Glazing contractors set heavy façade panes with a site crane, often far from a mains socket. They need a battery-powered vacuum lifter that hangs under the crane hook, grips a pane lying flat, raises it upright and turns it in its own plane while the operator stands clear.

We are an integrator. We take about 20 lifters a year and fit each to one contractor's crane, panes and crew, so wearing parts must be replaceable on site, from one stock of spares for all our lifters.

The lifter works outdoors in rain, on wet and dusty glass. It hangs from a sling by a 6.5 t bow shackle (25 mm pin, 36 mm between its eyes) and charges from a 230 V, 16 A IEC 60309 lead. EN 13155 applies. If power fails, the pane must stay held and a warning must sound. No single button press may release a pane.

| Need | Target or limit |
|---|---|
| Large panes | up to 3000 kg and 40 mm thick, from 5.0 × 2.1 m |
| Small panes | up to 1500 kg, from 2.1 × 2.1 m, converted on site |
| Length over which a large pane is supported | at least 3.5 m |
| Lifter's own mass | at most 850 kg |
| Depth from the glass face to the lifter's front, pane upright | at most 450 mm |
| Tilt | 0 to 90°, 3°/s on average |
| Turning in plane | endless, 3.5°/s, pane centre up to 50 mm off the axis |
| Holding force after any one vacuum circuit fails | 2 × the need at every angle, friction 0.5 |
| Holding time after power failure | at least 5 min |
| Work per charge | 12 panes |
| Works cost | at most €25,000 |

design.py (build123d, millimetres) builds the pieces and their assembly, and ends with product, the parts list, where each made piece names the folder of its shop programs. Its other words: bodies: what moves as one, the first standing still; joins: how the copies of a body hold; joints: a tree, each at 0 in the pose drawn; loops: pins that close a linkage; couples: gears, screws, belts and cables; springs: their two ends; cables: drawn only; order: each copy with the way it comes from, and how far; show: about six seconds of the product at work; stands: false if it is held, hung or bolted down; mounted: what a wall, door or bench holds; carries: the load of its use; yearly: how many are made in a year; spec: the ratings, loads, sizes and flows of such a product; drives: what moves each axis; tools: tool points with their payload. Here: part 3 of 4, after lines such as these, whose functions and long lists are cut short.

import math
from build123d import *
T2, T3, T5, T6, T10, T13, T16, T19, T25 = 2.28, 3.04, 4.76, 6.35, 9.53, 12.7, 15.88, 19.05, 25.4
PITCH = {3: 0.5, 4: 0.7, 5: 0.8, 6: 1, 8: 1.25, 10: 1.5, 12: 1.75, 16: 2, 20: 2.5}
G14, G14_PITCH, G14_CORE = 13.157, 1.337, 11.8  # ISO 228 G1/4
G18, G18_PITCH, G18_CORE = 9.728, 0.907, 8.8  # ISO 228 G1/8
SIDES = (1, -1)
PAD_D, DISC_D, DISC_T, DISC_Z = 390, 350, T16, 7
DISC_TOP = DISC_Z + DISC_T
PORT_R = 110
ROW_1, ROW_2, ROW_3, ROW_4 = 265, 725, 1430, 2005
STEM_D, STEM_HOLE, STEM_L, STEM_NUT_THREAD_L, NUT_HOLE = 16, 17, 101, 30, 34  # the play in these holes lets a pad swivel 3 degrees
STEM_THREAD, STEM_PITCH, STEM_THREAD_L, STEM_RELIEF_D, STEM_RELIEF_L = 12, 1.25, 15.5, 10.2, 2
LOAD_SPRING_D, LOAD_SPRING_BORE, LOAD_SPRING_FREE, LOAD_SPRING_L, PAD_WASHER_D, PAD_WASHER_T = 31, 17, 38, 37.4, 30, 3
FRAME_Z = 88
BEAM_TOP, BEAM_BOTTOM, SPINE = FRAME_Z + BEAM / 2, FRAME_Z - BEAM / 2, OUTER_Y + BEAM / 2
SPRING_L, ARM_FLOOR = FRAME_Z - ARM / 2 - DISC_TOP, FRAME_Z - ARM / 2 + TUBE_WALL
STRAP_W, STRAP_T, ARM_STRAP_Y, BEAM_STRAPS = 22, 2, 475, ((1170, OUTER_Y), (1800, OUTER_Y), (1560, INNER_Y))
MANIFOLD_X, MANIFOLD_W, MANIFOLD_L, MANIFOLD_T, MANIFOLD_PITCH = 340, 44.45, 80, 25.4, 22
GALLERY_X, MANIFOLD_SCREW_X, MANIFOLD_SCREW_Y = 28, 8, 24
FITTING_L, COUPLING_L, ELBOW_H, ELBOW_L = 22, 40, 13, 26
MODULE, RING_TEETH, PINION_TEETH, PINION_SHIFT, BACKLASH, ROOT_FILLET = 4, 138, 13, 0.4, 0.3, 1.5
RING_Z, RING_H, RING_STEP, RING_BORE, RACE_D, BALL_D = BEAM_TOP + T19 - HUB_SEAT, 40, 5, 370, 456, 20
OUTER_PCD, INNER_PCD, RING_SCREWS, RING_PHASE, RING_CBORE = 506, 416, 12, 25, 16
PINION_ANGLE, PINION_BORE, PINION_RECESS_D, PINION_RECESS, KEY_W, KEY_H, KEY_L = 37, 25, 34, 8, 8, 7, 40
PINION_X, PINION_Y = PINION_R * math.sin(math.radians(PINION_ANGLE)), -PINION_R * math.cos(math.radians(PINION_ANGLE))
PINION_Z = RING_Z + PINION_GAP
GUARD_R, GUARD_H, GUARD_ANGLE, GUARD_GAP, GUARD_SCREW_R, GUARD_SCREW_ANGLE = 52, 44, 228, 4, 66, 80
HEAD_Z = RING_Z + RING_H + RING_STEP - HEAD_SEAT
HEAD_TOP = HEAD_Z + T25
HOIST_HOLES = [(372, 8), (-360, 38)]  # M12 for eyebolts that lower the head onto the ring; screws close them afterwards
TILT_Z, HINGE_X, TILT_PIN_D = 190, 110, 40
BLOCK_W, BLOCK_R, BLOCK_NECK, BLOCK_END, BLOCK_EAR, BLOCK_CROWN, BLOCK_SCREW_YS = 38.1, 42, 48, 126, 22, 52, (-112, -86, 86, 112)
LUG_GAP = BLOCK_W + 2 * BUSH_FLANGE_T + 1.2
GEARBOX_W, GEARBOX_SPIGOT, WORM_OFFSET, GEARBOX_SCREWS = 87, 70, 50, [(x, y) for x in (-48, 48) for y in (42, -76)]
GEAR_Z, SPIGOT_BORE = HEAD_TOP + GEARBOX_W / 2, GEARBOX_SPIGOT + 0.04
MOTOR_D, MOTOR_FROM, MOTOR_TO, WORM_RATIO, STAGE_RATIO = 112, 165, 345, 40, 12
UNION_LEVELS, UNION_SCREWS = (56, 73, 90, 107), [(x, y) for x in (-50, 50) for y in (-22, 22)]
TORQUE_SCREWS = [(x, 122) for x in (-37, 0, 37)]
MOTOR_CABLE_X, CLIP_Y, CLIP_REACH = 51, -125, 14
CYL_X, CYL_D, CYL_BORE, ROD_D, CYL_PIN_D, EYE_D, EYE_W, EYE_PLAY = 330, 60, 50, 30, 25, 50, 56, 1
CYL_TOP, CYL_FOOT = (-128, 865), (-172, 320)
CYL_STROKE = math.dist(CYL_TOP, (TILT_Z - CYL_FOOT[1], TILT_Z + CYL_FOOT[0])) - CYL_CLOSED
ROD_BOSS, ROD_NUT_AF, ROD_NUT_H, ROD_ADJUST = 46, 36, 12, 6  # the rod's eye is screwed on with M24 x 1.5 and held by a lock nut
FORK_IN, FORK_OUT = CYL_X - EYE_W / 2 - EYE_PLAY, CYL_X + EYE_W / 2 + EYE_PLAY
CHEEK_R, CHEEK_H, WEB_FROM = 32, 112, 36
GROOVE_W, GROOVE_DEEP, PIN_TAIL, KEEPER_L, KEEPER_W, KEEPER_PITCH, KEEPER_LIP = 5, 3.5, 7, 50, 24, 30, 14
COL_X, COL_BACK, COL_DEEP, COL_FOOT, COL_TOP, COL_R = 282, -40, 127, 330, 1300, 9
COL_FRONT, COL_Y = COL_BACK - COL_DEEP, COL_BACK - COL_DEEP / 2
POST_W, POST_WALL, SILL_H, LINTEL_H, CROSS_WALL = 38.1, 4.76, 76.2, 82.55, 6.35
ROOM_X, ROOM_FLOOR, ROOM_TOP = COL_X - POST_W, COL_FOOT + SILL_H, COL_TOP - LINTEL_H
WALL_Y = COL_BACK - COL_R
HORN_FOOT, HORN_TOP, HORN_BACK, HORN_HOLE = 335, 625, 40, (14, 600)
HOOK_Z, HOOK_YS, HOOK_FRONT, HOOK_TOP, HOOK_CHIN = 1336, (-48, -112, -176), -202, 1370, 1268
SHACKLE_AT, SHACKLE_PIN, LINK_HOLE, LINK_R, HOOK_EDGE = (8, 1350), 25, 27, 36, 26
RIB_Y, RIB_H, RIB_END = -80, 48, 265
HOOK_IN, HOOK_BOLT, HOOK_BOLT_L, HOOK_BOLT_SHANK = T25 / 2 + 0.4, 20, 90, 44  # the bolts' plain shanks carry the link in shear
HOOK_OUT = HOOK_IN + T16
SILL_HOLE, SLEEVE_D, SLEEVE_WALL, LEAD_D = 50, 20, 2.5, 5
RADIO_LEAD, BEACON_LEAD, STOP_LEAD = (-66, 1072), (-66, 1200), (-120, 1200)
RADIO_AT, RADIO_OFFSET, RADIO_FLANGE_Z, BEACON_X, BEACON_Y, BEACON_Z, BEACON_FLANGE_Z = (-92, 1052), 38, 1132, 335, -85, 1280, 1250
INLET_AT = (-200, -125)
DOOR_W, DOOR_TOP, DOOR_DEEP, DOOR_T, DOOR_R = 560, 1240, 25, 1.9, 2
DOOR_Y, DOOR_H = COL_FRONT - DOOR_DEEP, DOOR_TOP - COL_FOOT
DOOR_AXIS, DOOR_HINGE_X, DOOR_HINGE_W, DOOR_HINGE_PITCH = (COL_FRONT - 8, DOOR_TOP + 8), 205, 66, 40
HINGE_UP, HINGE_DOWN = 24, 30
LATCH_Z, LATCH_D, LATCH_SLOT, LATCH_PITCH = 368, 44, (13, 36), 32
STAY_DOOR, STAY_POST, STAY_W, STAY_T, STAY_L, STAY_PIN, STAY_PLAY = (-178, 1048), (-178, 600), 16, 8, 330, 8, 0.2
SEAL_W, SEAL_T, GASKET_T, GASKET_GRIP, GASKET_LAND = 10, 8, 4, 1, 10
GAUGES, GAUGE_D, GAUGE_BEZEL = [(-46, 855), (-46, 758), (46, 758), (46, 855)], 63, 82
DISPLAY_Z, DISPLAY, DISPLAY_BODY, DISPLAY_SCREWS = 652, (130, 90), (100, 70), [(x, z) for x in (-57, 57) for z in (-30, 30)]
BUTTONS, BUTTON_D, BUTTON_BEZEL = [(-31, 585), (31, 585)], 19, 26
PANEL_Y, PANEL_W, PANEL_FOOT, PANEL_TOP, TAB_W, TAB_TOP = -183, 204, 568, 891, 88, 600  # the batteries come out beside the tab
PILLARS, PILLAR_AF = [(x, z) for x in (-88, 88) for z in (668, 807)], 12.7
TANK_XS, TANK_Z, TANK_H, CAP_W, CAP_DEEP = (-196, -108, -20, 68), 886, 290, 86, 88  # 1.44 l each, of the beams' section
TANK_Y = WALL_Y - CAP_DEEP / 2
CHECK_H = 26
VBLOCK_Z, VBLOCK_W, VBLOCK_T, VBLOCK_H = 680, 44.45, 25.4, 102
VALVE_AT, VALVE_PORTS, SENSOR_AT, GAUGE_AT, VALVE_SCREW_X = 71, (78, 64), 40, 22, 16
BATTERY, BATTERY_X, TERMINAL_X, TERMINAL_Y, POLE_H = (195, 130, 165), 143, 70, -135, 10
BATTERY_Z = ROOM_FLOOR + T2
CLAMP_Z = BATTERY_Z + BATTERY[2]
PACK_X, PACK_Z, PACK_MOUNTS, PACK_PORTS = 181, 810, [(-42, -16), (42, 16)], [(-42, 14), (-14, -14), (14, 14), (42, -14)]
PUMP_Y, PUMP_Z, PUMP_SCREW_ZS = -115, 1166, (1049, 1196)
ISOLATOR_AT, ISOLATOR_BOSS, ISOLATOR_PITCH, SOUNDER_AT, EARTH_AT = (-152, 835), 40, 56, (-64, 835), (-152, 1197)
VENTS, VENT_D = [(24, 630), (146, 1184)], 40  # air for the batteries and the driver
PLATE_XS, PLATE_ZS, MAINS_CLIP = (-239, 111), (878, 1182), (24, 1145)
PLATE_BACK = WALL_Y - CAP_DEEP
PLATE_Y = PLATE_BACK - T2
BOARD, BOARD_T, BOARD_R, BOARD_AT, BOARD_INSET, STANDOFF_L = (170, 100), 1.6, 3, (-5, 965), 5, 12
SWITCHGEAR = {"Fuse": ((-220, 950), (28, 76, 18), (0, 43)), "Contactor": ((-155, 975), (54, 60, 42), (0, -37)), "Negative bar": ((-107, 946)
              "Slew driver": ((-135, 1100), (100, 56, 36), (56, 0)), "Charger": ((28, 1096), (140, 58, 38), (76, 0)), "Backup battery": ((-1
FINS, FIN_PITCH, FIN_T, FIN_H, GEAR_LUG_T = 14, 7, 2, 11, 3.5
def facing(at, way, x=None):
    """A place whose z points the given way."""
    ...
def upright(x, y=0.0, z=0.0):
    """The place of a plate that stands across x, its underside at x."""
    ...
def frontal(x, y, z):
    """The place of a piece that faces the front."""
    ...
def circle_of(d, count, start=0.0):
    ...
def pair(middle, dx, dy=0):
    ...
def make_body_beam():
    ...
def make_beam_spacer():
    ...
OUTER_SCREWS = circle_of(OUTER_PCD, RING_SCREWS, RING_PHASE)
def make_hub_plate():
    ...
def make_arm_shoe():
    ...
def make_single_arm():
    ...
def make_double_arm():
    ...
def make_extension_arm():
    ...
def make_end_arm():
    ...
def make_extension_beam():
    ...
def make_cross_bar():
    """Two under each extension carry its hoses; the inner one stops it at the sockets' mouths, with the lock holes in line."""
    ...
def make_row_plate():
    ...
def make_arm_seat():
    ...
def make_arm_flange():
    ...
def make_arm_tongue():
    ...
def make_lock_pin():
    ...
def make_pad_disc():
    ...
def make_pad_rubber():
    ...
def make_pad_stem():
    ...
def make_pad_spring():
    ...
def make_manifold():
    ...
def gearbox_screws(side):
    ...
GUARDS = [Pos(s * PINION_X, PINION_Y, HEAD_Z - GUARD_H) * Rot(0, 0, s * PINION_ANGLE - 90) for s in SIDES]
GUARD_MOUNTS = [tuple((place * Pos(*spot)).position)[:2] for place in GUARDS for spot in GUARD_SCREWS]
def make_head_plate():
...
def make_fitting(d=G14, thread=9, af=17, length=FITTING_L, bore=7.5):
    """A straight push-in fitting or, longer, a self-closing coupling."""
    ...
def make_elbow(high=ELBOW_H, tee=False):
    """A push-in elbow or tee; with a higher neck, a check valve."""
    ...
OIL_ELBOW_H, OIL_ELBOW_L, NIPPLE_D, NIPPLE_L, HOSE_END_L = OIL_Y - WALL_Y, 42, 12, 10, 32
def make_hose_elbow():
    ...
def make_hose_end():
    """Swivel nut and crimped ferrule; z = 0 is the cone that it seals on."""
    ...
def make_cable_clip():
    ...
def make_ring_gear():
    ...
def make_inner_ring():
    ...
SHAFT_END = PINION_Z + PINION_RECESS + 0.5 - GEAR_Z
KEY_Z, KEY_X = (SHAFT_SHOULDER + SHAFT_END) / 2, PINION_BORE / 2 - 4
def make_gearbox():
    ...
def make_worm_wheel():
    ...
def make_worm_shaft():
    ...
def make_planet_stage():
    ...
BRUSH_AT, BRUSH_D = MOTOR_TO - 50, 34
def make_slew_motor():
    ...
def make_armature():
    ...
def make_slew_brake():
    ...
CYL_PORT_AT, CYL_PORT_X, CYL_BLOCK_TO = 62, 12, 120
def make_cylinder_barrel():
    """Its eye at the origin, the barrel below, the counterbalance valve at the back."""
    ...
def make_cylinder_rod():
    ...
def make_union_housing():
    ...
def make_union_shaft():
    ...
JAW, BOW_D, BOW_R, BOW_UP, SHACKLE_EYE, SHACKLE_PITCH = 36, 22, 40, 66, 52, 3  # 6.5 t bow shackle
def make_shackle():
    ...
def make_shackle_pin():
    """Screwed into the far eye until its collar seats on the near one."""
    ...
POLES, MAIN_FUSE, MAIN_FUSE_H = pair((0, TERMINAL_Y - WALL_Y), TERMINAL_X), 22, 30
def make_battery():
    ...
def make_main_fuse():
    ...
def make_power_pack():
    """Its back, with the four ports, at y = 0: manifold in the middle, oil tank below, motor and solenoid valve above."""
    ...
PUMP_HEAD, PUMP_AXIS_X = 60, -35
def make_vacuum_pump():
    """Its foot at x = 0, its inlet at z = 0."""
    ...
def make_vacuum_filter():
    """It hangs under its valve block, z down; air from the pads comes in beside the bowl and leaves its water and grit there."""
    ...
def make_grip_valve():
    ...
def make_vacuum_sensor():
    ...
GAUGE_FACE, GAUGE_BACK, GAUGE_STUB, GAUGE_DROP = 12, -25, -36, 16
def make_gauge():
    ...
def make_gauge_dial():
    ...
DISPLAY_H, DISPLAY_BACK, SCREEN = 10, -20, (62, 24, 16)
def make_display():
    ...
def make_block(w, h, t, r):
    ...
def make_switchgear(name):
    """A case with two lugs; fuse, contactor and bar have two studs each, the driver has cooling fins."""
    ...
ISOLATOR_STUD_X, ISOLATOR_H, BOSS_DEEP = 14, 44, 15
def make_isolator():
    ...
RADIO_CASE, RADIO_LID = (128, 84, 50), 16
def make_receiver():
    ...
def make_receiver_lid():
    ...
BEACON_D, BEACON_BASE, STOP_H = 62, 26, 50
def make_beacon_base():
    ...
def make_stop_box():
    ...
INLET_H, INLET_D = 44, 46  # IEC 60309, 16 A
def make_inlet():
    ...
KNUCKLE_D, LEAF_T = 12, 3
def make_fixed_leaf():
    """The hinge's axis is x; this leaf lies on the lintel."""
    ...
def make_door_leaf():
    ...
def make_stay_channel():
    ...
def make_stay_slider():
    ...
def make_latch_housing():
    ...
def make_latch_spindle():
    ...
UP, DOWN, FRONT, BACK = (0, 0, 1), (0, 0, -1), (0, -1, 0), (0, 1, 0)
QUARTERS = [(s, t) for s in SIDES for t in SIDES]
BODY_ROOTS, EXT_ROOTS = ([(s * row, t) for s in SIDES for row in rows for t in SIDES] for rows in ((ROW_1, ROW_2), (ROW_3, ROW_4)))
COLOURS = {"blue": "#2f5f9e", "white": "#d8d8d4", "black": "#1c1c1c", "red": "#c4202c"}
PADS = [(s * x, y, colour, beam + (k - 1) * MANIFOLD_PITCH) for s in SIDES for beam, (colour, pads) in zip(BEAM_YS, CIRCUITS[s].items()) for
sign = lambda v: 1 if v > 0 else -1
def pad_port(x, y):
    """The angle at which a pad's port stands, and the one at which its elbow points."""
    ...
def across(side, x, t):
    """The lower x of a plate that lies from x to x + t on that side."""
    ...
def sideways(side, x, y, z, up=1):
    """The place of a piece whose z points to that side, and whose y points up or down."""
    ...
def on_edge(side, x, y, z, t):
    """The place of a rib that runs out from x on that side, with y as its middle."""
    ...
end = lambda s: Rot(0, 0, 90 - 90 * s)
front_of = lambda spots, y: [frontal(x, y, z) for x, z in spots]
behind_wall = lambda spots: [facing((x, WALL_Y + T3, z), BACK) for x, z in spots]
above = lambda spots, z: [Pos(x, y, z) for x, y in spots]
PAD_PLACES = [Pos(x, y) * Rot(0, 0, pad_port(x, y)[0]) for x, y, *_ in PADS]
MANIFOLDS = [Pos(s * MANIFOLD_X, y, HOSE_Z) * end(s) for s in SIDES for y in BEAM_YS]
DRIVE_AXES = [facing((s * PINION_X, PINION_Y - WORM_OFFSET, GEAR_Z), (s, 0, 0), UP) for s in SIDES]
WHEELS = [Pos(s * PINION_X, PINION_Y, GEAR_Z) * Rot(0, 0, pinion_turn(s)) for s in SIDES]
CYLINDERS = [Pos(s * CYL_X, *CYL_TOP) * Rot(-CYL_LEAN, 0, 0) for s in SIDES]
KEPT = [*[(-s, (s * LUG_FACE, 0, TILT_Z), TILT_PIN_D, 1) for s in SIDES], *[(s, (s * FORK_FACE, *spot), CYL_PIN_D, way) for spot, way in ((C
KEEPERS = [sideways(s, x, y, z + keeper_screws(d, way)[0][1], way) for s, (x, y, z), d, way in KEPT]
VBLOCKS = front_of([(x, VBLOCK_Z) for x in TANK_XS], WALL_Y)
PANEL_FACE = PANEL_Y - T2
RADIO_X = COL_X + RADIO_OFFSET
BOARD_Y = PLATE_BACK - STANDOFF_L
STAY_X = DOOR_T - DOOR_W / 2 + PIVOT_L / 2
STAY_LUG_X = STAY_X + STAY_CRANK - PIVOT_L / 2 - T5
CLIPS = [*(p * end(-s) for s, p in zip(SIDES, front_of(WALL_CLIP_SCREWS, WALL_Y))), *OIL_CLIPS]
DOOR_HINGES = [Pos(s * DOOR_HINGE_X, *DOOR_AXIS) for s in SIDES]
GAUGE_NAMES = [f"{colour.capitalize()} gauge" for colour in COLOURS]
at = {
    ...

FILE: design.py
    "Pad washer": [p * Pos(0, 0, ARM_FLOOR + LOAD_SPRING_L) for p in PAD_PLACES],
    "Pad nut": [p * Pos(0, 0, ARM_FLOOR + LOAD_SPRING_L + PAD_WASHER_T) for p in PAD_PLACES],
    "Pad elbow": [Pos((p * Pos(PORT_R, 0, DISC_TOP)).position) * Rot(0, 0, pad_port(x, y)[1]) for p, (x, y, *_) in zip(PAD_PLACES, PADS)],
    "Arm strap": [facing((s * row, t * ARM_STRAP_Y, FRAME_Z), BACK, (s, 0, 0)) for row in (ROW_2, ROW_3, ROW_4) for s, t in QUARTERS],
    "Beam strap": [upright(s * x, t * y, FRAME_Z) for x, y in BEAM_STRAPS for s, t in QUARTERS],
    "Manifold": MANIFOLDS,
    "Manifold plug": [p * facing((GALLERY_X, MANIFOLD_L / 2, 0), BACK) for p in MANIFOLDS],
    "Manifold inlet": [p * facing((0, 0, 0), (-1, 0, 0), BACK) for p in MANIFOLDS],
    "Pad coupling": [p * facing((MANIFOLD_W, k * MANIFOLD_PITCH, 0), (1, 0, 0), UP) for p in MANIFOLDS for k in (-1, 0, 1)],
    "Manifold screw": [p * facing((MANIFOLD_SCREW_X, t * MANIFOLD_SCREW_Y, -MANIFOLD_T / 2), DOWN) for p in MANIFOLDS for t in SIDES],
    "Ring gear": [Pos(0, 0, RING_Z)],
    "Inner ring": [Pos(0, 0, RING_Z)],
    "Outer ring screw": above(OUTER_SCREWS, RING_Z + RING_H - RING_CBORE),
    "Inner ring screw": above(circle_of(INNER_PCD, RING_SCREWS), HEAD_TOP),
    "Union housing": [Pos()],
    "Union shaft": [Pos()],
    "Union screw": [facing((x, y, BEAM_TOP - 10), DOWN) for x, y in UNION_SCREWS],
    "Head plate": [Pos(0, 0, HEAD_Z)],
    "Head ear": [upright(across(s, x, T13), *CYL_FOOT) for s in SIDES for x in (FORK_IN - T13, FORK_OUT)],
    "Pinion guard": [p * Rot(0, 0, -GUARD_ANGLE / 2) for p in GUARDS],
    "Guard floor": [p * Pos(0, 0, -T2) for p in GUARDS],
    "Guard screw": [facing((x, y, HEAD_Z - GUARD_H - T2), DOWN) for x, y in GUARD_MOUNTS],
    "Grease nipple": [Pos(s * HINGE_X, 0, TILT_Z + BLOCK_CROWN) for s in SIDES],
    "Hinge block": [upright(s * HINGE_X, 0, TILT_Z) for s in SIDES],
    "Tilt bush": [sideways(t, s * HINGE_X + t * BLOCK_W / 2, 0, TILT_Z) for s, t in QUARTERS],
    "Hinge block screw": above([(s * HINGE_X, y) for s in SIDES for y in BLOCK_SCREW_YS], HEAD_TOP + BLOCK_EAR),
    "Blanking screw": above(HOIST_HOLES, HEAD_TOP),
    "Torque plate": [Pos(0, 0, HEAD_TOP)],
    "Torque plate screw": above(TORQUE_SCREWS, HEAD_TOP + T5),
    "Cable clip": [Pos(s * (MOTOR_CABLE_X - CLIP_REACH), CLIP_Y, HEAD_TOP) * end(s) for s in SIDES],
    "Cable clip screw": above(pair((0, CLIP_Y), MOTOR_CABLE_X - CLIP_REACH), HEAD_TOP + 2),
    "Gearbox": [Pos(s * PINION_X, PINION_Y, GEAR_Z) * Rot(0, 90 - 90 * s, 0) for s in SIDES],
    "Gearbox screw": above(gearbox_screws(1) + gearbox_screws(-1), HEAD_TOP + GEARBOX_W),
    "Worm wheel": WHEELS,
    **{name: DRIVE_AXES for name in ("Worm shaft", "Planet stage", "Slew motor", "Armature", "Slew brake")},
    "Brush cap": [p * facing((0, t * (MOTOR_D / 2 - 6), BRUSH_AT), (0, t, 0)) for p in DRIVE_AXES for t in SIDES],
    "Pinion key": [p * Pos(KEY_X, 0, KEY_Z) for p in WHEELS],
    "Pinion": [p * Pos(0, 0, PINION_Z - GEAR_Z) for p in WHEELS],
    "Pinion washer": [p * Pos(0, 0, PINION_Z + PINION_RECESS - T5 - GEAR_Z) for p in WHEELS],
    "Pinion screw": [p * facing((0, 0, PINION_Z + PINION_RECESS - T5 - GEAR_Z), DOWN) for p in WHEELS],
    "Cylinder barrel": CYLINDERS,
    "Cylinder rod": CYLINDERS,
    "Cylinder strap": [p * Pos(0, 0, -CYL_STRAP_AT) for p in CYLINDERS],
    "Hose end": [p * Pos(s * t * CYL_PORT_X, CYL_HOSE_Y, -CYL_PORT_AT) for s, p in zip(SIDES, CYLINDERS) for t in (-1, 1)],
    "Tilt pin": [sideways(s, *spot) for s, spot, *_ in KEPT[:2]],
    "Cylinder pin": [sideways(s, *spot) for s, spot, *_ in KEPT[2:]],
    "Pin keeper": KEEPERS,
    "Keeper screw": [p * Pos(t * KEEPER_PITCH / 2, 0, T5) for p in KEEPERS for t in SIDES],
    "Right post": [Pos(COL_X - POST_W / 2, COL_Y, COL_FOOT)],
    "Left post": [Pos(POST_W / 2 - COL_X, COL_Y, COL_FOOT)],
    "Sill": [Pos(0, COL_Y, COL_FOOT + SILL_H / 2)],
    "Lintel": [Pos(0, COL_Y, COL_TOP - LINTEL_H / 2)],
    "Back wall": [frontal(0, WALL_Y + T3, ROOM_FLOOR)],
    "Door rim": [frontal(0, COL_FRONT, RIM_MID)],
    "Tilt lug": [upright(s * HINGE_X + across(t, LUG_GAP / 2, T16), 0, TILT_Z) for s, t in QUARTERS],
    "Rest horn": [upright(across(s, COL_X, T6), COL_BACK, HORN_FOOT) for s in SIDES],
    "Inner cheek": [upright(across(s, COL_X, T19), *CYL_TOP) for s in SIDES],
    "Cheek web": [on_edge(s, COL_X + T19, CYL_TOP[0], CYL_TOP[1] + WEB_FROM, T19) for s in SIDES],
    "Outer cheek": [upright(across(s, FORK_OUT, T13), *CYL_TOP) for s in SIDES],
    "Hook cheek": [upright(across(s, HOOK_IN, T16), COL_FRONT, COL_TOP) for s in SIDES],
    "Hook rib": [on_edge(s, HOOK_OUT, RIB_Y, COL_TOP, T10) for s in SIDES],
    "Hook link": [upright(-T25 / 2, *SHACKLE_AT)],
    "Hook bolt": [sideways(1, HOOK_OUT, y, HOOK_Z) for y in HOOK_YS[:2]],
    "Hook nut": [sideways(-1, -HOOK_OUT, y, HOOK_Z) for y in HOOK_YS[:2]],
    "Shackle": [Pos(0, *SHACKLE_AT)],
    "Shackle pin": [sideways(1, 0, *SHACKLE_AT)],
    "Post sleeve": [sideways(-s, s * ROOM_X, *spot) if spot == STOP_LEAD else sideways(s, s * COL_X, *spot) for s in SIDES for spot in POST_SLEEVES[s]],
    "Sill sleeve": [Pos(0, COL_Y, ROOM_FLOOR)],
    "Lintel sleeve": [facing((*INLET_AT, ROOM_TOP), DOWN)],
    "Battery tray": [Pos(s * BATTERY_X, WALL_Y, ROOM_FLOOR) for s in SIDES],
    "Battery": [Pos(s * BATTERY_X, WALL_Y, BATTERY_Z) for s in SIDES],
    "Battery clamp": [Pos(s * BATTERY_X, WALL_Y, CLAMP_Z) * Rot(0, 0, -90) for s in SIDES],
    "Main fuse": [Pos(BATTERY_X + TERMINAL_X, TERMINAL_Y, CLAMP_Z + POLE_H)],
    "Wall nut": behind_wall(CLAMP_SCREWS + WALL_CLIP_SCREWS) + front_of(OIL_CLIP_SCREWS, WALL_Y),
    "Wall clip": CLIPS,
    "Wall clip screw": [p * Pos(0, 0, 2) for p in CLIPS],
    "Battery clamp screw": front_of(CLAMP_SCREWS, WALL_Y - T2),
    "Power pack": [Pos(PACK_X, WALL_Y, PACK_Z)],
    "Power pack screw": behind_wall(PACK_SCREWS),
    "Hose elbow": [facing((x, WALL_Y, z), BACK, UP) for x, z in OIL_PORTS],

    "Vent": [facing((x, WALL_Y + T3, z), BACK, (-1, 0, 0)) for x, z in VENTS],
    "Vent nut": front_of(VENTS, WALL_Y),
    "Vacuum pump": [Pos(ROOM_X, PUMP_Y, PUMP_Z)],
    "Pump fitting": [facing((ROOM_X - PUMP_HEAD, TANK_Y, PUMP_Z), (-1, 0, 0), UP)],
    "Pump screw": [sideways(-1, ROOM_X - 5, y, z) for y, z in PUMP_SCREWS],
    "Tank tube": [Pos(x, TANK_Y, TANK_Z + T13) for x in TANK_XS],
    "Tank cap": [Pos(x, TANK_Y, z - T13 / 2) for x, z in TANK_SCREWS],
    "Tank screw": behind_wall(TANK_SCREWS),
    "Tank fitting": [facing((x, TANK_Y, TANK_Z), DOWN) for x in TANK_XS],
    "End check valve": [Pos(TANK_XS[0], TANK_Y, TANK_Z + TANK_H)],
    "Check valve": [Pos(x, TANK_Y, TANK_Z + TANK_H) for x in TANK_XS[1:]],
    "Valve block": VBLOCKS,
    "Valve block screw": behind_wall(BLOCK_MOUNTS),
    "Block fitting": [p * facing((0, VBLOCK_H, VBLOCK_T / 2), (0, 1, 0), (1, 0, 0)) for p in VBLOCKS],
    "Vacuum filter": [p * facing((0, 0, VBLOCK_T / 2), (0, -1, 0), (1, 0, 0)) for p in VBLOCKS],
    "Gauge fitting": [p * Pos(0, GAUGE_AT, VBLOCK_T) for p in VBLOCKS],
    "Vacuum sensor": [p * Pos(0, SENSOR_AT, VBLOCK_T) for p in VBLOCKS],
    "Grip valve": [p * Pos(0, VALVE_AT, VBLOCK_T) for p in VBLOCKS],
    "Valve screw": [p * Pos(s * VALVE_SCREW_X, VALVE_AT, VBLOCK_T + 22) for p in VBLOCKS for s in SIDES],
    "Isolator": front_of([ISOLATOR_AT], WALL_Y),
    "Isolator screw": behind_wall(ISOLATOR_SCREWS),
    "Sounder": front_of([SOUNDER_AT], WALL_Y),
    "Sounder nut": behind_wall([SOUNDER_AT]),
    "Earth screw": behind_wall([EARTH_AT]),
    "Earth washer": front_of([EARTH_AT], WALL_Y),
    "Earth lug": front_of([EARTH_AT], WALL_Y - 0.7),
    "Earth nut": front_of([EARTH_AT], WALL_Y - 1.7),
    "Electrics plate": front_of([PLATE_MID], PLATE_BACK),
    "Electrics plate screw": front_of(PLATE_SCREWS, PLATE_Y),
    **{name: front_of([spot], PLATE_Y) for name, (spot, *_) in SWITCHGEAR.items()},
    "Switchgear screw": front_of(GEAR_SCREWS, PLATE_Y - GEAR_LUG_T),
    "Switchgear nut": [facing((x, PLATE_BACK, z), BACK) for x, z in GEAR_SCREWS],
    "Mains clip": [frontal(MAINS_CLIP[0], PLATE_Y, MAINS_CLIP[1]) * end(-1)],
    "Mains clip screw": front_of([MAINS_CLIP], PLATE_Y - 2),
    "Mains clip nut": [facing((MAINS_CLIP[0], PLATE_BACK, MAINS_CLIP[1]), BACK)],
    "Standoff": front_of(STANDOFFS, PLATE_BACK),
    "Controller board": front_of([BOARD_AT], BOARD_Y),
    "Board screw": front_of(STANDOFFS, BOARD_Y - BOARD_T),
    "Panel pillar": front_of(PILLARS, WALL_Y),
    "Pillar screw": behind_wall(PILLARS),
    "Instrument panel": front_of([PANEL_MID], PANEL_Y),
    "Panel screw": front_of(PILLARS, PANEL_FACE),
    **{name: front_of([spot], PANEL_FACE) for name, spot in zip(GAUGE_NAMES, GAUGES)},
    "Gauge dial": front_of(GAUGES, PANEL_FACE - GAUGE_FACE + 3),
    "Gauge nut": [facing((x, PANEL_Y, z), BACK) for x, z in GAUGES],
    "Display": front_of([(0, DISPLAY_Z)], PANEL_FACE),
    "Screen": front_of([(0, DISPLAY_Z + SCREEN[2])], PANEL_FACE - DISPLAY_H + 2),
    "Display screw": front_of(DISPLAY_MOUNTS, PANEL_FACE - DISPLAY_H),
    "Display nut": [facing((x, PANEL_Y, z), BACK) for x, z in DISPLAY_MOUNTS],
    "Push button": front_of(BUTTONS, PANEL_FACE),
    "Button nut": [facing((x, PANEL_Y, z), BACK, UP) for x, z in BUTTONS],
    "Radio bracket": [Pos(COL_X, *RADIO_AT)],
    "Receiver": [upright(RADIO_X, *RADIO_AT)],
    "Receiver lid": [upright(RADIO_X + RADIO_CASE[2], *RADIO_AT)],
    "Receiver screw": [sideways(-1, RADIO_X - T3, RADIO_AT[0] + y, RADIO_AT[1] + z) for y, z in RADIO_CASE_SCREWS],
    "Beacon bracket": [Pos(COL_X, BEACON_Y, BEACON_Z)],
    "Beacon base": [Pos(BEACON_X, BEACON_Y, BEACON_Z)],
    "Beacon lens": [Pos(BEACON_X, BEACON_Y, BEACON_Z + BEACON_BASE)],
    "Beacon screw": [facing((x, y, BEACON_Z - T3), DOWN) for x, y in pair((BEACON_X, BEACON_Y), 0, BEACON_PITCH / 2)],
    "Bracket screw": [sideways(1, COL_X + T3, y, z) for y, z in RADIO_SCREWS + BEACON_SCREWS],
    "Stop box": [sideways(-1, -COL_X, *STOP_LEAD)],
    "Stop button": [sideways(-1, -COL_X - STOP_H, *STOP_LEAD)],
    "Stop box screw": [sideways(-1, -COL_X - 4, y, z) for y, z in STOP_SCREWS],
    "Mains inlet": [Pos(*INLET_AT, COL_TOP)],
    "Inlet cap": [frontal(INLET_AT[0], INLET_AT[1] - 28, COL_TOP + INLET_H)],
    "Inlet screw": above(INLET_SCREWS, COL_TOP + 5),
    "Door": [facing((0, DOOR_Y, DOOR_MID[1]), BACK, (-1, 0, 0))],
    "Door seal": [facing((0, DOOR_Y + DOOR_T, RIM_MID), BACK, (-1, 0, 0))],
    "Window gasket": [facing((0, DOOR_Y + DOOR_T, DOOR_MID[1]), BACK, (-1, 0, 0))],
    "Fixed leaf": DOOR_HINGES,
    "Door leaf": DOOR_HINGES,
    "Fixed leaf screw": front_of([(x, DOOR_AXIS[1] + HINGE_UP) for x in HINGE_XS], COL_FRONT - LEAF_T),
    "Door leaf screw": front_of(DOOR_HINGE_SCREWS, DOOR_Y - LEAF_T),
    "Door leaf nut": [facing((x, DOOR_Y + DOOR_T, z), BACK) for x, z in DOOR_HINGE_SCREWS],
    "Stay lug": [upright(STAY_LUG_X, *STAY_POST)],
    "Stay channel": [Pos(STAY_X, *STAY_DOOR)],
    "Stay slider": [Pos(STAY_X, *STAY_DOOR)],
    "Stay pivot": [sideways(1, DOOR_T - DOOR_W / 2, *STAY_DOOR), sideways(1, STAY_LUG_X + T5, *STAY_POST)],
    "Stay screw": [sideways(-1, -DOOR_W / 2, *STAY_DOOR), sideways(-1, STAY_LUG_X, *STAY_POST)],
    "Latch housing": front_of([(0, LATCH_Z)], DOOR_Y),
    "Latch spindle": front_of([(0, LATCH_Z)], DOOR_Y),
    "Latch nut": [facing((x, DOOR_Y + DOOR_T, z), BACK) for x, z in LATCH_SCREWS],
    "Latch screw": front_of(LATCH_SCREWS, DOOR_Y - 4),
}

# Screws: standard, thread and length. Those without a locking nut, and the pad stems, go in with thread locker; pipe threads seal on their O-rings.
SCREWS = {"Arm bolt": ("ISO4017", 10, 20), "Manifold screw": ("ISO4762", 4, 30), "Outer ring screw": ("ISO4762", 12, 40), "Inner ring screw": ("ISO4762", 12, 45), "Union screw": ("ISO4762", 8, 20),
          "Hinge block screw": ("ISO4762", 12, 40), "Torque plate screw": ("ISO4762", 6, 16), "Cable clip screw": ("ISO7380", 5, 10), "Gearbox screw": ("ISO4762", 8, 100), "Pinion screw": ("ISO7380", 8, 20),
          "Keeper screw": ("ISO4762", 6, 16), "Guard screw": ("ISO7380", 5, 60), "Hook bolt": ("ISO4014", HOOK_BOLT, HOOK_BOLT_L), "Battery clamp screw": ("ISO4762", 5, 8), "Power pack screw": ("ISO7380", 8, 16), "Pump screw": ("ISO4762", 4, 10),
          "Tank screw": ("ISO7380", 6, 12), "Valve block screw": ("ISO7380", 5, 12), "Valve screw": ("ISO4762", 4, 30), "Isolator screw": ("ISO7380", 5, 16), "Earth screw": ("ISO7380", 6, 16),
          "Electrics plate screw": ("ISO7380", 6, 12), "Switchgear screw": ("ISO4762", 4, 8), "Board screw": ("ISO4762", 3, 6), "Pillar screw": ("ISO7380", 6, 12), "Panel screw": ("ISO7380", 6, 12),
          "Display screw": ("ISO7380", 4, 16), "Receiver screw": ("ISO4762", 5, 16), "Beacon screw": ("ISO4762", 5, 16), "Bracket screw": ("ISO4762", 4, 8), "Stop box screw": ("ISO4762", 4, 10),
          "Inlet screw": ("ISO4762", 5, 12), "Fixed leaf screw": ("ISO7380", 5, 10), "Door leaf screw": ("ISO7380", 5, 12), "Latch screw": ("ISO7380", 4, 8),
          "Stay screw": ("ISO7380", 5, 10), "Wall clip screw": ("ISO7380", 5, 8), "Mains clip screw": ("ISO7380", 5, 8), "Blanking screw": ("ISO4762", 12, 20)}


def placed(name, piece=None):
    """The copies of a piece; of a screw, if no piece is given."""
    piece = piece or make_screw(*SCREWS[name])
    return [place * piece for place in at[name]]


if __name__ == "__main__":
    fitting, gauge = make_fitting(), make_gauge()
    assembly = Compound(children=[
        *placed("Body beam", make_body_beam()),  # Body beam
        *placed("Beam spacer", make_beam_spacer()),  # Beam spacer
        *placed("Hub plate", make_hub_plate()),  # Hub plate
        *placed("Arm shoe", make_arm_shoe()),  # Arm shoe
        *placed("Single arm", make_single_arm()),  # Single arm
        *placed("Double arm", make_double_arm()),  # Double arm
        *placed("Extension beam", make_extension_beam()),  # Extension beam
        *placed("Cross bar", make_cross_bar()),  # Cross bar
        *placed("Row plate", make_row_plate()),  # Row plate
        *placed("Arm seat", make_arm_seat()),  # Arm seat
        *placed("Arm flange", make_arm_flange()),  # Arm flange
        *placed("Arm tongue", make_arm_tongue()),  # Arm tongue
        *placed("Extension arm", make_extension_arm()),  # Extension arm
        *placed("End arm", make_end_arm()),  # End arm
        *placed("Lock pin", make_lock_pin()),  # Lock pin
        *placed("Pad disc", make_pad_disc()),  # Pad disc
        *placed("Pad rubber", make_pad_rubber()),  # Pad rubber
        *placed("Pad stem", make_pad_stem()),  # Pad stem
        *placed("Pad spring", make_pad_spring()),  # Pad spring
        *placed("Manifold", make_manifold()),  # Manifold
        *placed("Head plate", make_head_plate()),  # Head plate
        *placed("Head ear", make_head_ear()),  # Head ear
        *placed("Pinion guard", make_pinion_guard()),  # Pinion guard
        *placed("Guard floor", make_guard_floor()),  # Guard floor
        *placed("Hinge block", make_hinge_block()),  # Hinge block
        *placed("Tilt bush", make_tilt_bush()),  # Tilt bush
        *placed("Torque plate", make_torque_plate()),  # Torque plate
        *placed("Pinion", make_pinion()),  # Pinion
        *placed("Pinion washer", make_pinion_washer()),  # Pinion washer
        *placed("Tilt pin", make_tilt_pin()),  # Tilt pin
        *placed("Cylinder pin", make_cylinder_pin()),  # Cylinder pin
        *placed("Pin keeper", make_pin_keeper()),  # Pin keeper
        *placed("Right post", make_right_post()),  # Right post
        *placed("Left post", make_left_post()),  # Left post
        *placed("Sill", make_sill()),  # Sill
        *placed("Lintel", make_lintel()),  # Lintel
        *placed("Back wall", make_back_wall()),  # Back wall
        *placed("Door rim", make_door_rim()),  # Door rim
        *placed("Tilt lug", make_tilt_lug()),  # Tilt lug
        *placed("Rest horn", make_rest_horn()),  # Rest horn
        *placed("Inner cheek", make_inner_cheek()),  # Inner cheek
        *placed("Cheek web", make_cheek_web()),  # Cheek web
        *placed("Outer cheek", make_outer_cheek()),  # Outer cheek
        *placed("Hook cheek", make_hook_cheek()),  # Hook cheek
        *placed("Hook rib", make_hook_rib()),  # Hook rib
        *placed("Hook link", make_hook_link()),  # Hook link
        *placed("Battery tray", make_battery_tray()),  # Battery tray
        *placed("Battery clamp", make_battery_clamp()),  # Battery clamp
        *placed("Tank tube", make_tank_tube()),  # Tank tube
        *placed("Tank cap", make_tank_cap()),  # Tank cap
        *placed("Valve block", make_valve_block()),  # Valve block
        *placed("Electrics plate", make_electrics_plate()),  # Electrics plate
        *placed("Controller board", make_controller_board()),  # Controller board
        *placed("Panel pillar", make_panel_pillar()),  # Panel pillar
        *placed("Instrument panel", make_instrument_panel()),  # Instrument panel
        *placed("Radio bracket", make_radio_bracket()),  # Radio bracket
        *placed("Beacon bracket", make_beacon_bracket()),  # Beacon bracket
        *placed("Stay lug", make_stay_lug()),  # Stay lug
        *placed("Stay pivot", make_stay_pivot()),  # Stay pivot
        *placed("Door", make_door()),  # Door
        *placed("Window gasket", make_window_gasket()),  # Window gasket
        *placed("Door seal", hoop(SEAL_W, SEAL_T)),  # Door seal
        *placed("Spring clip", make_spring_clip()),  # Spring clip
        *placed("Ring gear", make_ring_gear()),  # Ring gear
        *placed("Inner ring", make_inner_ring()),  # Inner ring
        *placed("Union housing", make_union_housing()),  # Union housing
        *placed("Union shaft", make_union_shaft()),  # Union shaft
        *placed("Cable clip", make_cable_clip()),  # Cable clip
        *placed("Gearbox", make_gearbox()),  # Gearbox
        *placed("Worm wheel", make_worm_wheel()),  # Worm wheel
        *placed("Worm shaft", make_worm_shaft()),  # Worm shaft
        *placed("Planet stage", make_planet_stage()),  # Planet stage
        *placed("Slew motor", make_slew_motor()),  # Slew motor
        *placed("Armature", make_armature()),  # Armature
        *placed("Slew brake", make_slew_brake()),  # Slew brake
        *placed("Cylinder barrel", make_cylinder_barrel()),  # Cylinder barrel
        *placed("Cylinder rod", make_cylinder_rod()),  # Cylinder rod
        *placed("Shackle", make_shackle()),  # Shackle
        *placed("Shackle pin", make_shackle_pin()),  # Shackle pin
        *placed("Battery", make_battery()),  # Battery
        *placed("Power pack", make_power_pack()),  # Power pack
        *placed("Vacuum pump", make_vacuum_pump()),  # Vacuum pump
        *placed("Vacuum filter", make_vacuum_filter()),  # Vacuum filter
        *placed("Vacuum sensor", make_vacuum_sensor()),  # Vacuum sensor
        *placed("Grip valve", make_grip_valve()),  # Grip valve
        *placed("Isolator", make_isolator()),  # Isolator
        *placed("Gauge dial", make_gauge_dial()),  # Gauge dial
        *placed("Display", make_display()),  # Display
        *placed("Receiver", make_receiver()),  # Receiver
        *placed("Receiver lid", make_receiver_lid()),  # Receiver lid
        *placed("Beacon base", make_beacon_base()),  # Beacon base
        *placed("Stop box", make_stop_box()),  # Stop box
        *placed("Fixed leaf", make_fixed_leaf()),  # Fixed leaf
        *placed("Door leaf", make_door_leaf()),  # Door leaf
        *placed("Latch housing", make_latch_housing()),  # Latch housing
        *placed("Latch spindle", make_latch_spindle()),  # Latch spindle
        *placed("Pad elbow", make_elbow()),  # Pad elbow
        *placed("Load spring", make_ring(LOAD_SPRING_D, LOAD_SPRING_BORE, LOAD_SPRING_L)),  # Load spring
        *placed("Pad washer", make_ring(PAD_WASHER_D, STEM_HOLE, PAD_WASHER_T)),  # Pad washer
        *placed("Pad nut", make_nut(STEM_D, 24, 14.8, 4.8)),  # Pad nut
        *placed("Arm strap", make_strap(ARM_LOOP)),  # Arm strap
        *placed("Beam strap", make_strap(BEAM_LOOP)),  # Beam strap
        *placed("Cylinder strap", make_strap(CYL_LOOP)),  # Cylinder strap
        *placed("Manifold plug", make_screw("DIN906", 10, 8)),  # Manifold plug
        *placed("Manifold inlet", fitting),  # Manifold inlet
        *placed("Tank fitting", fitting),  # Tank fitting
        *placed("Block fitting", fitting),  # Block fitting
        *placed("Pump fitting", fitting),  # Pump fitting
        *placed("Hose elbow", make_hose_elbow()),  # Hose elbow
        *placed("Hose end", make_hose_end()),  # Hose end
        *placed("Pad coupling", make_fitting(length=COUPLING_L)),  # Pad coupling
        *placed("Gauge fitting", make_fitting(5, 5, 11, 18, 2.5)),  # Gauge fitting
        *placed("End check valve", make_elbow(CHECK_H)),  # End check valve
        *placed("Check valve", make_elbow(CHECK_H, tee=True)),  # Check valve
        *placed("Brush cap", make_turned([(0, 0), (BRUSH_D / 2, 0), (BRUSH_D / 2, 8, 2), (0, 8)])),  # Brush cap
        *placed("Grease nipple", make_grease_nipple()),  # Grease nipple
        *placed("Pinion key", make_key()),  # Pinion key
        *placed("Hook nut", make_nut(HOOK_BOLT, 30, 18, 6)),  # Hook nut
        *placed("Door leaf nut", make_nut(5, 8, 4.7, 1.5)),  # Door leaf nut
        *placed("Post sleeve", make_sleeve(SLEEVE_D, POST_W, POST_WALL, LEAD_D)),  # Post sleeve
        *placed("Hose grommet", make_hose_grommet()),  # Hose grommet
        *placed("Sill sleeve", make_sleeve(SILL_HOLE, SILL_H, CROSS_WALL)),  # Sill sleeve
        *placed("Lintel sleeve", make_sleeve(SLEEVE_D, LINTEL_H, CROSS_WALL)),  # Lintel sleeve
        *placed("Sounder", make_turned([(0, -8), (14, -8), (14, 0), (21, 0), (21, 30), (0, 30)])),  # Sounder
        *placed("Sounder nut", make_ring(36, 28, 4)),  # Sounder nut
        *placed("Vent", make_vent()),  # Vent
        *placed("Vent nut", make_ring(50, VENT_D, 5)),  # Vent nut
        *placed("Earth washer", make_ring(11, 6.4, 0.7)),  # Earth washer
        *placed("Earth lug", make_ring(14, 6.4, 1)),  # Earth lug
        *placed("Standoff", make_ring(4.2, 3, STANDOFF_L)),  # Standoff
        *placed("Fuse", make_switchgear("Fuse")),  # Fuse
        *placed("Contactor", make_switchgear("Contactor")),  # Contactor
        *placed("Negative bar", make_switchgear("Negative bar")),  # Negative bar
        *placed("Slew driver", make_switchgear("Slew driver")),  # Slew driver
        *placed("Charger", make_switchgear("Charger")),  # Charger
        *placed("Backup battery", make_switchgear("Backup battery")),  # Backup battery
        *placed("Blue gauge", gauge),  # Blue gauge
        *placed("White gauge", gauge),  # White gauge
        *placed("Black gauge", gauge),  # Black gauge
        *placed("Red gauge", gauge),  # Red gauge
        *placed("Gauge nut", make_ring(74, GAUGE_D + 1, 6)),  # Gauge nut
        *placed("Screen", make_block(*SCREEN[:2], 2, 2)),  # Screen
        *placed("Push button", make_turned([(0, -28), (BUTTON_D / 2, -28), (BUTTON_D / 2, 0), (BUTTON_BEZEL / 2, 0), (BUTTON_BEZEL / 2, 11, 2), (8, 11), (8, 14, 1), (0, 14)])),  # Push button
        *placed("Button nut", make_nut(BUTTON_D, 24, 4)),  # Button nut
        *placed("Beacon lens", make_turned([(0, 0), (30, 0), (28, 54, 10), (0, 54)])),  # Beacon lens
        *placed("Stop button", make_turned([(0, 0), (14, 0), (14, 16), (20, 16), (20, 30, 6), (0, 30)])),  # Stop button
        *placed("Mains inlet", make_inlet()),  # Mains inlet
        *placed("Inlet cap", make_turned([(0, 0), (26, 0), (26, 22, 8), (0, 22)])),  # Inlet cap
        *placed("Latch nut", make_clinch_nut(4)),  # Latch nut
        *placed("Switchgear nut", make_clinch_nut(4)),  # Switchgear nut
        *placed("Display nut", make_clinch_nut(4)),  # Display nut
        *placed("Wall nut", make_clinch_nut(5)),  # Wall nut
        *placed("Earth nut", make_nut(6, 10, 5.2, 1.8)),  # Earth nut
        *placed("Wall clip", make_cable_clip()),  # Wall clip
        *placed("Mains clip", make_cable_clip()),  # Mains clip
        *placed("Mains clip nut", make_clinch_nut(5)),  # Mains clip nut
        *placed("Main fuse", make_main_fuse()),  # Main fuse
        *placed("Stay channel", make_stay_channel()),  # Stay channel
        *placed("Stay slider", make_stay_slider()),  # Stay slider
        *placed("Stay screw"),  # Stay screw
        *placed("Wall clip screw"),  # Wall clip screw
        *placed("Mains clip screw"),  # Mains clip screw
        *placed("Arm bolt"),  # Arm bolt
        *placed("Manifold screw"),  # Manifold screw
        *placed("Outer ring screw"),  # Outer ring screw
        *placed("Inner ring screw"),  # Inner ring screw
        *placed("Union screw"),  # Union screw
        *placed("Hinge block screw"),  # Hinge block screw
        *placed("Blanking screw"),  # Blanking screw
        *placed("Torque plate screw"),  # Torque plate screw
        *placed("Cable clip screw"),  # Cable clip screw
        *placed("Gearbox screw"),  # Gearbox screw
        *placed("Pinion screw"),  # Pinion screw
        *placed("Guard screw"),  # Guard screw
        *placed("Keeper screw"),  # Keeper screw
        *placed("Hook bolt"),  # Hook bolt
        *placed("Battery clamp screw"),  # Battery clamp screw
        *placed("Power pack screw"),  # Power pack screw
        *placed("Pump screw"),  # Pump screw
        *placed("Tank screw"),  # Tank screw
        *placed("Valve block screw"),  # Valve block screw
        *placed("Valve screw"),  # Valve screw
        *placed("Isolator screw"),  # Isolator screw
        *placed("Earth screw"),  # Earth screw
        *placed("Electrics plate screw"),  # Electrics plate screw
        *placed("Switchgear screw"),  # Switchgear screw
        *placed("Board screw"),  # Board screw
        *placed("Pillar screw"),  # Pillar screw
        *placed("Panel screw"),  # Panel screw
        *placed("Display screw"),  # Display screw
        *placed("Receiver screw"),  # Receiver screw
        *placed("Beacon screw"),  # Beacon screw
        *placed("Bracket screw"),  # Bracket screw
        *placed("Stop box screw"),  # Stop box screw
        *placed("Inlet screw"),  # Inlet screw
        *placed("Fixed leaf screw"),  # Fixed leaf screw
        *placed("Door leaf screw"),  # Door leaf screw
        *placed("Latch screw"),  # Latch screw
    ])


# ---- The product

def of(*names):
    """All copies of these pieces."""
    return [f"{name}-{k + 1}" for name in names for k in range(len(at[name]))]


def some(name, *numbers):
    return [f"{name}-{k}" for k in numbers]


def made(material, finish, *names, **more):
    return {name: {"folder": name.lower().replace(" ", "_"), "material": material, "finish": finish, **more} for name in names}


def thread(male, d, start, stop, pitch=None):
    return {"male": male, "d": d, "pitch": pitch or PITCH[d], "from": list(start), "to": list(stop)}


def bought(what, finish, grams, material="mild steel S235", **more):
    return {"bought": what, "finish": finish, "grams": grams, "material": material, **more}


def put(copies, way, travel):
    return {"put": copies, "from": list(way), "travel": travel}


def group(name, first, *steps):
    return {"group": name, "steps": [{"put": first}, *steps]}


S355, S235, ALU, ZINC, GREY, YELLOW, BLACK = "structural steel S355", "mild steel S235", "aluminium 6061-T6", "zinc steel", "#85847e paint", "#e59c00 paint", "black plastic"
BRASS, NYLON, MOTOR_GREY = "brass C360", "PA6", "#bcb9b1 paint"
G14_MALE = [thread(True, G14, (0, 0, 0), (0, 0, -9), G14_PITCH)]
tapped_back = lambda d, spots: [thread(False, d, (x, y, 0), (x, y, BOSS_DEEP)) for x, y in spots]
DRIVE = f"DC motor 24 V 350 W 3000 rpm with spring brake, planetary stage {STAGE_RATIO}:1 and size 50 worm gearbox {WORM_RATIO}:1"
SLEWING = f"four-point ball slewing ring bearing 560 x {RING_BORE} x {RING_H + RING_STEP}, sealed, {RING_TEETH} teeth of module {MODULE}"
RAM = f"double-acting hydraulic cylinder {CYL_BORE}/{ROD_D} x {CYL_STROKE:.0f}, 200 bar, with counterbalance valve and a rod eye with lock nut, adjustable by {ROD_ADJUST} mm each way"
UNION, HINGE, LATCH = "four-passage vacuum rotary union", "cranked hinge 66 mm", "quarter-turn latch with wing knob, detent and adjustable grip"
STAY = "telescopic lid stay that locks itself at full length"
GAUGE, RADIO, BEACON, STOP = "vacuum gauge 63 mm, 0 to -1 bar", "radio receiver 24 V 2 W with a stop relay and two release relays", "flashing LED beacon 24 V 3 W, working from 12 V", "emergency stop switch in its box, 24 V 3 A"
INLET, SHACKLE, DISPLAY_UNIT, BAND = "mains inlet IEC 60309 230 V 16 A with cap", "bow shackle 6.5 t with screw pin", "display panel 5 V 1 W with charge indicator", "hook-and-loop strap 22 mm"
PUSH_IN, SLEEVE = "push-in fitting G1/4 x 10", "rubber grommet sleeve"

pieces = {
    **made(S355, ZINC, "Body beam", "Beam spacer", "Hub plate", "Single arm", "Double arm", "Extension beam", "Row plate", "Arm seat", "Arm flange", "Arm tongue", "Extension arm", "Hinge block", "Hook link",
           "Head plate", "Head ear", "Arm shoe", "End arm", "Cross bar"),
    **made(S355, GREY, "Right post", "Left post", "Sill", "Lintel", "Tilt lug", "Rest horn", "Inner cheek", "Cheek web", "Outer cheek", "Hook cheek", "Hook rib", "Beacon bracket"),
    **made(S235, GREY, "Back wall", "Battery tray", "Radio bracket", "Stay lug", "Tank tube", "Tank cap", "Door rim"),
    **made("free-cutting steel 11SMnPb30", ZINC, "Stay pivot"),
    **made(S235, ZINC, "Pinion guard", "Guard floor", "Torque plate", "Pinion washer", "Pin keeper", "Battery clamp", "Electrics plate", "Instrument panel"),
    **made("steel C45", ZINC, "Lock pin"),
    **made("alloy steel 42CrMo4", ZINC, "Pad stem", threads=[thread(True, STEM_THREAD, (0, 0, -STEM_RELIEF_L), (0, 0, -STEM_THREAD_L), STEM_PITCH), thread(True, STEM_D, (0, 0, STEM_L), (0, 0, STEM_L - STEM_NUT_THREAD_L))]),
    **made("alloy steel 42CrMo4", ZINC, "Tilt pin", "Cylinder pin"),
    **made(ALU, "#a9a5a1 aluminium", "Pad disc", threads=[thread(False, STEM_THREAD, (0, 0, DISC_T), (0, 0, 0), STEM_PITCH)]),
    **made(ALU, "aluminium", "Manifold", "Valve block", "Panel pillar"),
    **made("rubber EPDM", "black rubber", "Pad rubber"),
    **made("stainless steel 304", "stainless steel", "Pad spring"),
    **made("phosphor bronze", "bronze", "Tilt bush"),
    **made("case-hardening steel 16MnCr5", "blackened steel", "Pinion"),
    **made("aluminium 5052-H32", YELLOW, "Door"),
    **made("FR4", "green", "Controller board"),
    **made("foam", "black foam", "Window gasket"),
    **{name: {"bought": f"{standard} M{d}x{length}", "finish": ZINC} for name, (standard, d, length) in SCREWS.items() if standard != "ISO4014"},
    "Hook bolt": bought("hexagon bolt ISO 4014 M20x90, grade 10.9", ZINC, 295, "alloy steel 42CrMo4", threads=[thread(True, HOOK_BOLT, (0, 0, -HOOK_BOLT_SHANK), (0, 0, -HOOK_BOLT_L))]),
    "Hook nut": {"bought": "ISO7040 M20"}, "Door leaf nut": {"bought": "ISO7040 M5"}, "Earth nut": {"bought": "ISO7040 M6"}, "Wall nut": {"bought": "CLINCH M5"}, "Standoff": {"bought": "STANDOFF M3x12"},
    **{name: {"bought": "CLINCH M4"} for name in ("Latch nut", "Switchgear nut", "Display nut")},
    "Pad nut": {"bought": "ISO7040 M16"}, "Pad washer": {"bought": "ISO7089 M16"}, "Mains clip nut": {"bought": "CLINCH M5"},
    "Load spring": bought(f"die spring ISO 10243, medium load, 32 x {LOAD_SPRING_FREE}", ZINC, 70, "spring steel"),
    "Spring clip": bought("R-clip 3 mm, DIN 11024", ZINC, 6, "spring steel", flexible=True),
    "Pinion key": bought("parallel key DIN 6885 A 8 x 7 x 40", "steel", 17, "steel C45"),
    "Grease nipple": bought("grease nipple DIN 71412 A M6", ZINC, 2, threads=[thread(True, 6, (0, 0, 0), (0, 0, -5.5))]),
    "Manifold plug": bought("pipe plug DIN 906 M10x1", "brass", 4, BRASS, threads=[thread(True, 10, (0, 0, 0), (0, 0, -8), 1)]),
    **{name: bought(PUSH_IN, "nickel", 24, BRASS, threads=G14_MALE) for name in ("Manifold inlet", "Tank fitting", "Block fitting", "Pump fitting")},
    "Pad elbow": bought("push-in swivel elbow G1/4 x 10 with mesh strainer", "nickel", 35, BRASS, threads=G14_MALE),
    "Pad coupling": bought("self-closing hose coupling G1/4 x 10", "brass", 50, BRASS, threads=G14_MALE),
    "Hose elbow": bought("hydraulic swivel elbow G1/4 with hose ferrule, 250 bar", ZINC, 75, threads=G14_MALE),
    "Hose end": bought("hydraulic hose end 6L with swivel nut, 250 bar", ZINC, 30, threads=[thread(False, NIPPLE_D, (0, 0, -NIPPLE_L), (0, 0, 0), 1.5)]),
    "Gauge fitting": bought("push-in fitting M5 x 6", "nickel", 6, BRASS, threads=[thread(True, 5, (0, 0, 0), (0, 0, -5))]),
    "End check valve": bought("vacuum check valve G1/4 with swivel elbow", "nickel", 55, BRASS, threads=G14_MALE),
    "Check valve": bought("vacuum check valve G1/4 with swivel tee", "nickel", 65, BRASS, threads=G14_MALE),
    **{name: bought(BAND, "black fabric", 6, "fabric") for name in ("Arm strap", "Beam strap", "Cylinder strap")},
    **{name: bought(f"{SLEEVE} {size}", "black rubber", grams, "rubber EPDM") for name, size, grams in (("Post sleeve", "20 x 38 with sealing membrane", 7), ("Lintel sleeve", "20 x 83", 14), ("Sill sleeve", "50 x 76", 35))},
    "Hose grommet": bought("oval rubber grommet 38 x 14", "black rubber", 1, "rubber EPDM"),
    **{name: bought("P-clip 10 mm", BLACK, 3, NYLON) for name in ("Cable clip", "Wall clip", "Mains clip")},
    "Door seal": bought(f"self-adhesive closed-cell EPDM foam strip {SEAL_W} x {SEAL_T}", "black foam", 30, "foam"),
    "Vent": bought("hooded vent M40x1.5, IP55", "#9a9c9c plastic", 25, NYLON, threads=[thread(True, VENT_D, (0, 0, 0), (0, 0, -10), 1.5)]),
    "Vent nut": bought("ring nut M40x1.5", BLACK, 5, NYLON, threads=[thread(False, VENT_D, (0, 0, 0), (0, 0, 5), 1.5)]),
    "Ring gear": bought(SLEWING, "blackened steel", 20600, "alloy steel 42CrMo4"),
    "Inner ring": bought(SLEWING, "blackened steel", 18000, "alloy steel 42CrMo4", threads=[thread(False, 12, (x, y, RING_STEP + RING_H), (x, y, RING_STEP + RING_H - 28)) for x, y in circle_of(INNER_PCD, RING_SCREWS)]),
    "Union housing": bought(UNION, "aluminium", 650, ALU), "Union shaft": bought(UNION, "stainless steel", 2500, "stainless steel 304"),
    "Gearbox": bought(DRIVE, "#1a2370 paint", 2200, "aluminium A380"),
    "Worm wheel": bought(DRIVE, "steel", 1900, "steel C45", threads=[thread(False, 8, (0, 0, SHAFT_END), (0, 0, SHAFT_END + 17))]),
    "Worm shaft": bought(DRIVE, "steel", 750, "case-hardening steel 16MnCr5"), "Planet stage": bought(DRIVE, MOTOR_GREY, 1300, "aluminium A380"),

    "Slew motor": bought(DRIVE, MOTOR_GREY, 3900, threads=[thread(False, BRUSH_D, (0, s * (MOTOR_D / 2 - 2), BRUSH_AT), (0, s * (MOTOR_D / 2 - 6), BRUSH_AT), 1.5) for s in SIDES]),
    "Armature": bought(DRIVE, "copper", 2300), "Slew brake": bought(DRIVE, "black paint", 700), "Brush cap": bought("brush cap M34x1.5", BLACK, 10, "bakelite", threads=[thread(True, BRUSH_D, (0, 0, 0), (0, 0, 4), 1.5)]),
    "Cylinder barrel": bought(RAM, YELLOW, 5500, threads=[thread(True, NIPPLE_D, (s * CYL_PORT_X, CYL_HOSE_Y, -CYL_PORT_AT), (s * CYL_PORT_X, CYL_HOSE_Y, -CYL_PORT_AT - 12), 1.5) for s in SIDES]),
    "Cylinder rod": bought(RAM, YELLOW, 3800, "steel C45"),
    "Shackle": bought(SHACKLE, ZINC, 1150, "alloy steel 42CrMo4", threads=[thread(False, SHACKLE_PIN, (-JAW / 2, 0, 0), (-JAW / 2 - BOW_D, 0, 0), SHACKLE_PITCH)]),
    "Shackle pin": bought(SHACKLE, "#e2542a paint", 450, "alloy steel 42CrMo4", threads=[thread(True, SHACKLE_PIN, (0, 0, -JAW / 2), (0, 0, -JAW / 2 - BOW_D), SHACKLE_PITCH)]),
    "Battery": bought("sealed lead battery 12 V 35 Ah", "#2b2b2e plastic", 10500, "ABS", threads=[thread(False, 6, (*p, BATTERY[2] + POLE_H), (*p, BATTERY[2])) for p in POLES]),
    "Main fuse": bought("twin battery terminal fuse 58 V with its boot, 100 A and 10 A", "#b81d1d plastic", 80, "PA6-GF30", threads=[thread(True, 6, (0, 0, 0), (0, 0, -8))]),
    "Power pack": bought("hydraulic power pack 24 V 800 W, 2.4 l/min, with start relay, 4/3 solenoid valve, 200 bar relief and 1.5 l/min flow regulator for lowering", "aluminium", 8500, ALU,
                         threads=[*(thread(False, 8, (x, 0, z), (x, -16, z)) for x, z in PACK_MOUNTS), *(thread(False, G14, (x, 0, z), (x, -11, z), G14_PITCH) for x, z in PACK_PORTS)]),
    "Vacuum pump": bought("oil-free vacuum pump 24 V 70 W, 40 l/min", "#4a4d50 paint", 1900, "aluminium A380",
                          threads=[thread(False, G14, (-PUMP_HEAD, TANK_Y - PUMP_Y, 0), (11 - PUMP_HEAD, TANK_Y - PUMP_Y, 0), G14_PITCH)]),
    "Vacuum filter": bought("vacuum filter and water trap G1/4 with clear bowl", "clear", 90, "PC", threads=G14_MALE),
    "Grip valve": bought("3/2 solenoid valve 24 V 6 W, flanged with O-rings, open to the reserve without power", BLACK, 160, "PA6-GF30"),
    "Vacuum sensor": bought("vacuum sensor G1/8, 5 V, 0.5 to 4.5 V out", "stainless steel", 45, "stainless steel 304", threads=[thread(True, G18, (0, 0, 0), (0, 0, -6.5), G18_PITCH)]),
    "Isolator": bought("battery isolator switch 24 V 150 A", "#b81d1d plastic", 180, "PA6-GF30", threads=tapped_back(5, pair((0, 0), 0, ISOLATOR_PITCH / 2))),
    "Sounder": bought("panel sounder 24 V 1 W, working from 12 V", BLACK, 30, "ABS", threads=[thread(True, 28, (0, 0, 0), (0, 0, -8), 1.5)]),
    "Sounder nut": bought("ring nut M28x1.5", BLACK, 3, NYLON, threads=[thread(False, 28, (0, 0, 0), (0, 0, 4), 1.5)]),
    "Earth lug": bought("ring terminal M6", "brass", 1, "copper"), "Earth washer": bought("serrated lock washer DIN 6798 A 6.4", ZINC, 0.4, "spring steel"),
    "Backup battery": bought("two 9 V primary blocks in series in a closed holder, 18 V", BLACK, 110, "ABS"),
    "Fuse": bought("fuse 15 A 32 V in its covered stud holder", BLACK, 90, "PA6-GF30"), "Contactor": bought("contactor 24 V 100 A, coil 6 W", BLACK, 380, "PA6-GF30"),
    "Negative bar": bought("terminal bar 150 A with two studs", BLACK, 70, "PA6-GF30"),
    "Slew driver": bought("soft-start DC motor driver 24 V 40 A on its heat sink, with current limit and two brake outputs", "aluminium", 380, ALU), "Charger": bought("sealed battery charger 230 V in, 24 V 5 A out, fused", "#30343a paint", 600, ALU),
    **{name: bought(GAUGE, f"{tint} paint", 150, "stainless steel 304", threads=[thread(True, GAUGE_D + 1, (0, 0, 0), (0, 0, -12), 1.5)]) for name, tint in zip(GAUGE_NAMES, COLOURS.values())},
    "Gauge dial": bought(GAUGE, "white paint", 10, ALU),
    "Gauge nut": bought("ring nut M64x1.5", BLACK, 10, NYLON, threads=[thread(False, GAUGE_D + 1, (0, 0, 0), (0, 0, 6), 1.5)]),
    "Display": bought(DISPLAY_UNIT, "#b4b7b5 plastic", 220, "ABS"), "Screen": bought(DISPLAY_UNIT, BLACK, 10, "PC"),
    "Push button": bought("push button switch 19 mm, 24 V 1 A", "stainless steel", 30, "stainless steel 304", threads=[thread(True, BUTTON_D, (0, 0, 0), (0, 0, -14), 1)]),
    "Button nut": bought("thin nut M19x1", "nickel", 6, BRASS, threads=[thread(False, BUTTON_D, (0, 0, 0), (0, 0, 4), 1)]),
    "Receiver": bought(RADIO, "#232323 plastic", 380, "ABS", threads=tapped_back(5, RADIO_CASE_SCREWS)), "Receiver lid": bought(RADIO, "#f08428 plastic", 70, "ABS"),
    "Beacon base": bought(BEACON, BLACK, 70, "ABS", threads=tapped_back(5, pair((0, 0), 0, BEACON_PITCH / 2))), "Beacon lens": bought(BEACON, "#b80f16 plastic", 50, "PC"),
    "Stop box": bought(STOP, "#e8c400 plastic", 130, "PC"), "Stop button": bought(STOP, "#c8161c plastic", 20, "PC"),
    "Mains inlet": bought(INLET, "#c9cbcc plastic", 140, NYLON), "Inlet cap": bought(INLET, "#1d3a8f plastic", 25, NYLON),
    "Fixed leaf": bought(HINGE, "#9a9c9c paint", 80, "zinc"), "Door leaf": bought(HINGE, "#9a9c9c paint", 80, "zinc"),
    "Stay channel": bought(STAY, ZINC, 140), "Stay slider": bought(STAY, ZINC, 175),
    "Latch housing": bought(LATCH, "chrome", 40, "zinc"), "Latch spindle": bought(LATCH, "chrome", 40, "zinc"),
}

SIDE_NAMES = ("right", "left")
numbered_sides = [(k + 1, s, name) for k, (s, name) in enumerate(zip(SIDES, SIDE_NAMES))]
PAD_PIECES, PAD_NUMBERS = ("Pad disc", "Pad rubber", "Pad stem", "Pad elbow", "Pad washer", "Pad nut"), range(1, len(PADS) + 1)
bodies = {
    "column": of("Sill", "Right post", "Left post", "Lintel"),
    "shackle": of("Shackle", "Shackle pin"),
    "door": of("Door", "Door seal", "Window gasket", "Door leaf", "Door leaf screw", "Door leaf nut", "Latch housing", "Latch nut", "Latch screw") + ["Stay pivot-1", "Stay screw-1"],
    "stay": of("Stay channel"),
    "stay slider": of("Stay slider"),
    "latch": of("Latch spindle"),
    "head": of("Head plate", "Head ear", "Pinion guard", "Guard floor", "Guard screw", "Hinge block", "Grease nipple", "Tilt bush", "Hinge block screw", "Inner ring", "Inner ring screw", "Blanking screw", "Union shaft", "Torque plate", "Torque plate screw", "Cable clip",
               "Cable clip screw", "Gearbox", "Gearbox screw", "Planet stage", "Slew motor", "Slew brake", "Brush cap") + some("Cylinder pin", 3, 4) + some("Pin keeper", 5, 6) + some("Keeper screw", 9, 10, 11, 12),
    "frame": of(*[name for name in list(at)[:list(at).index("Inner ring")] if name not in ("Lock pin", "Spring clip", *PAD_PIECES)], "Outer ring screw", "Union housing", "Union screw"),
    **{f"pad {k}": [f"{name}-{k}" for name in PAD_PIECES] for k in PAD_NUMBERS},
}
for k, s, side in numbered_sides:
    bodies |= {f"{side} pinion": [f"{name}-{k}" for name in ("Worm wheel", "Pinion", "Pinion key", "Pinion washer", "Pinion screw")], f"{side} worm": some("Worm shaft", k), f"{side} rotor": some("Armature", k),
               f"{side} barrel": [f"Cylinder barrel-{k}", f"Cylinder strap-{k}", *some("Hose end", 2 * k - 1, 2 * k)], f"{side} rod": some("Cylinder rod", k), f"{side} lock pin": [f"Lock pin-{k}", f"Spring clip-{k}"]}

# Welds are MAG fillets and flare seams; each weldment is galvanised, zinc plated or powder coated afterwards.
# An extension is welded while its four beams stand on shims in a finished body's sockets; its inner cross bar is set against their mouths and welded on its outer side only.
beam_at = lambda t: 4 if t > 0 else 1
ext_beams = lambda x: some("Extension beam", *(range(1, 5) if x > 0 else range(5, 9)))
BODY_ARMS = [f"{'Single' if abs(x) == ROW_1 else 'Double'} arm-{QUARTERS.index((sign(x), t)) + 1}" for x, t in BODY_ROOTS]
EXT_ARMS = [f"{'Extension' if abs(x) == ROW_3 else 'End'} arm-{QUARTERS.index((sign(x), t)) + 1}" for x, t in EXT_ROOTS]
POSTS = ["Right post-1", "Left post-1"]
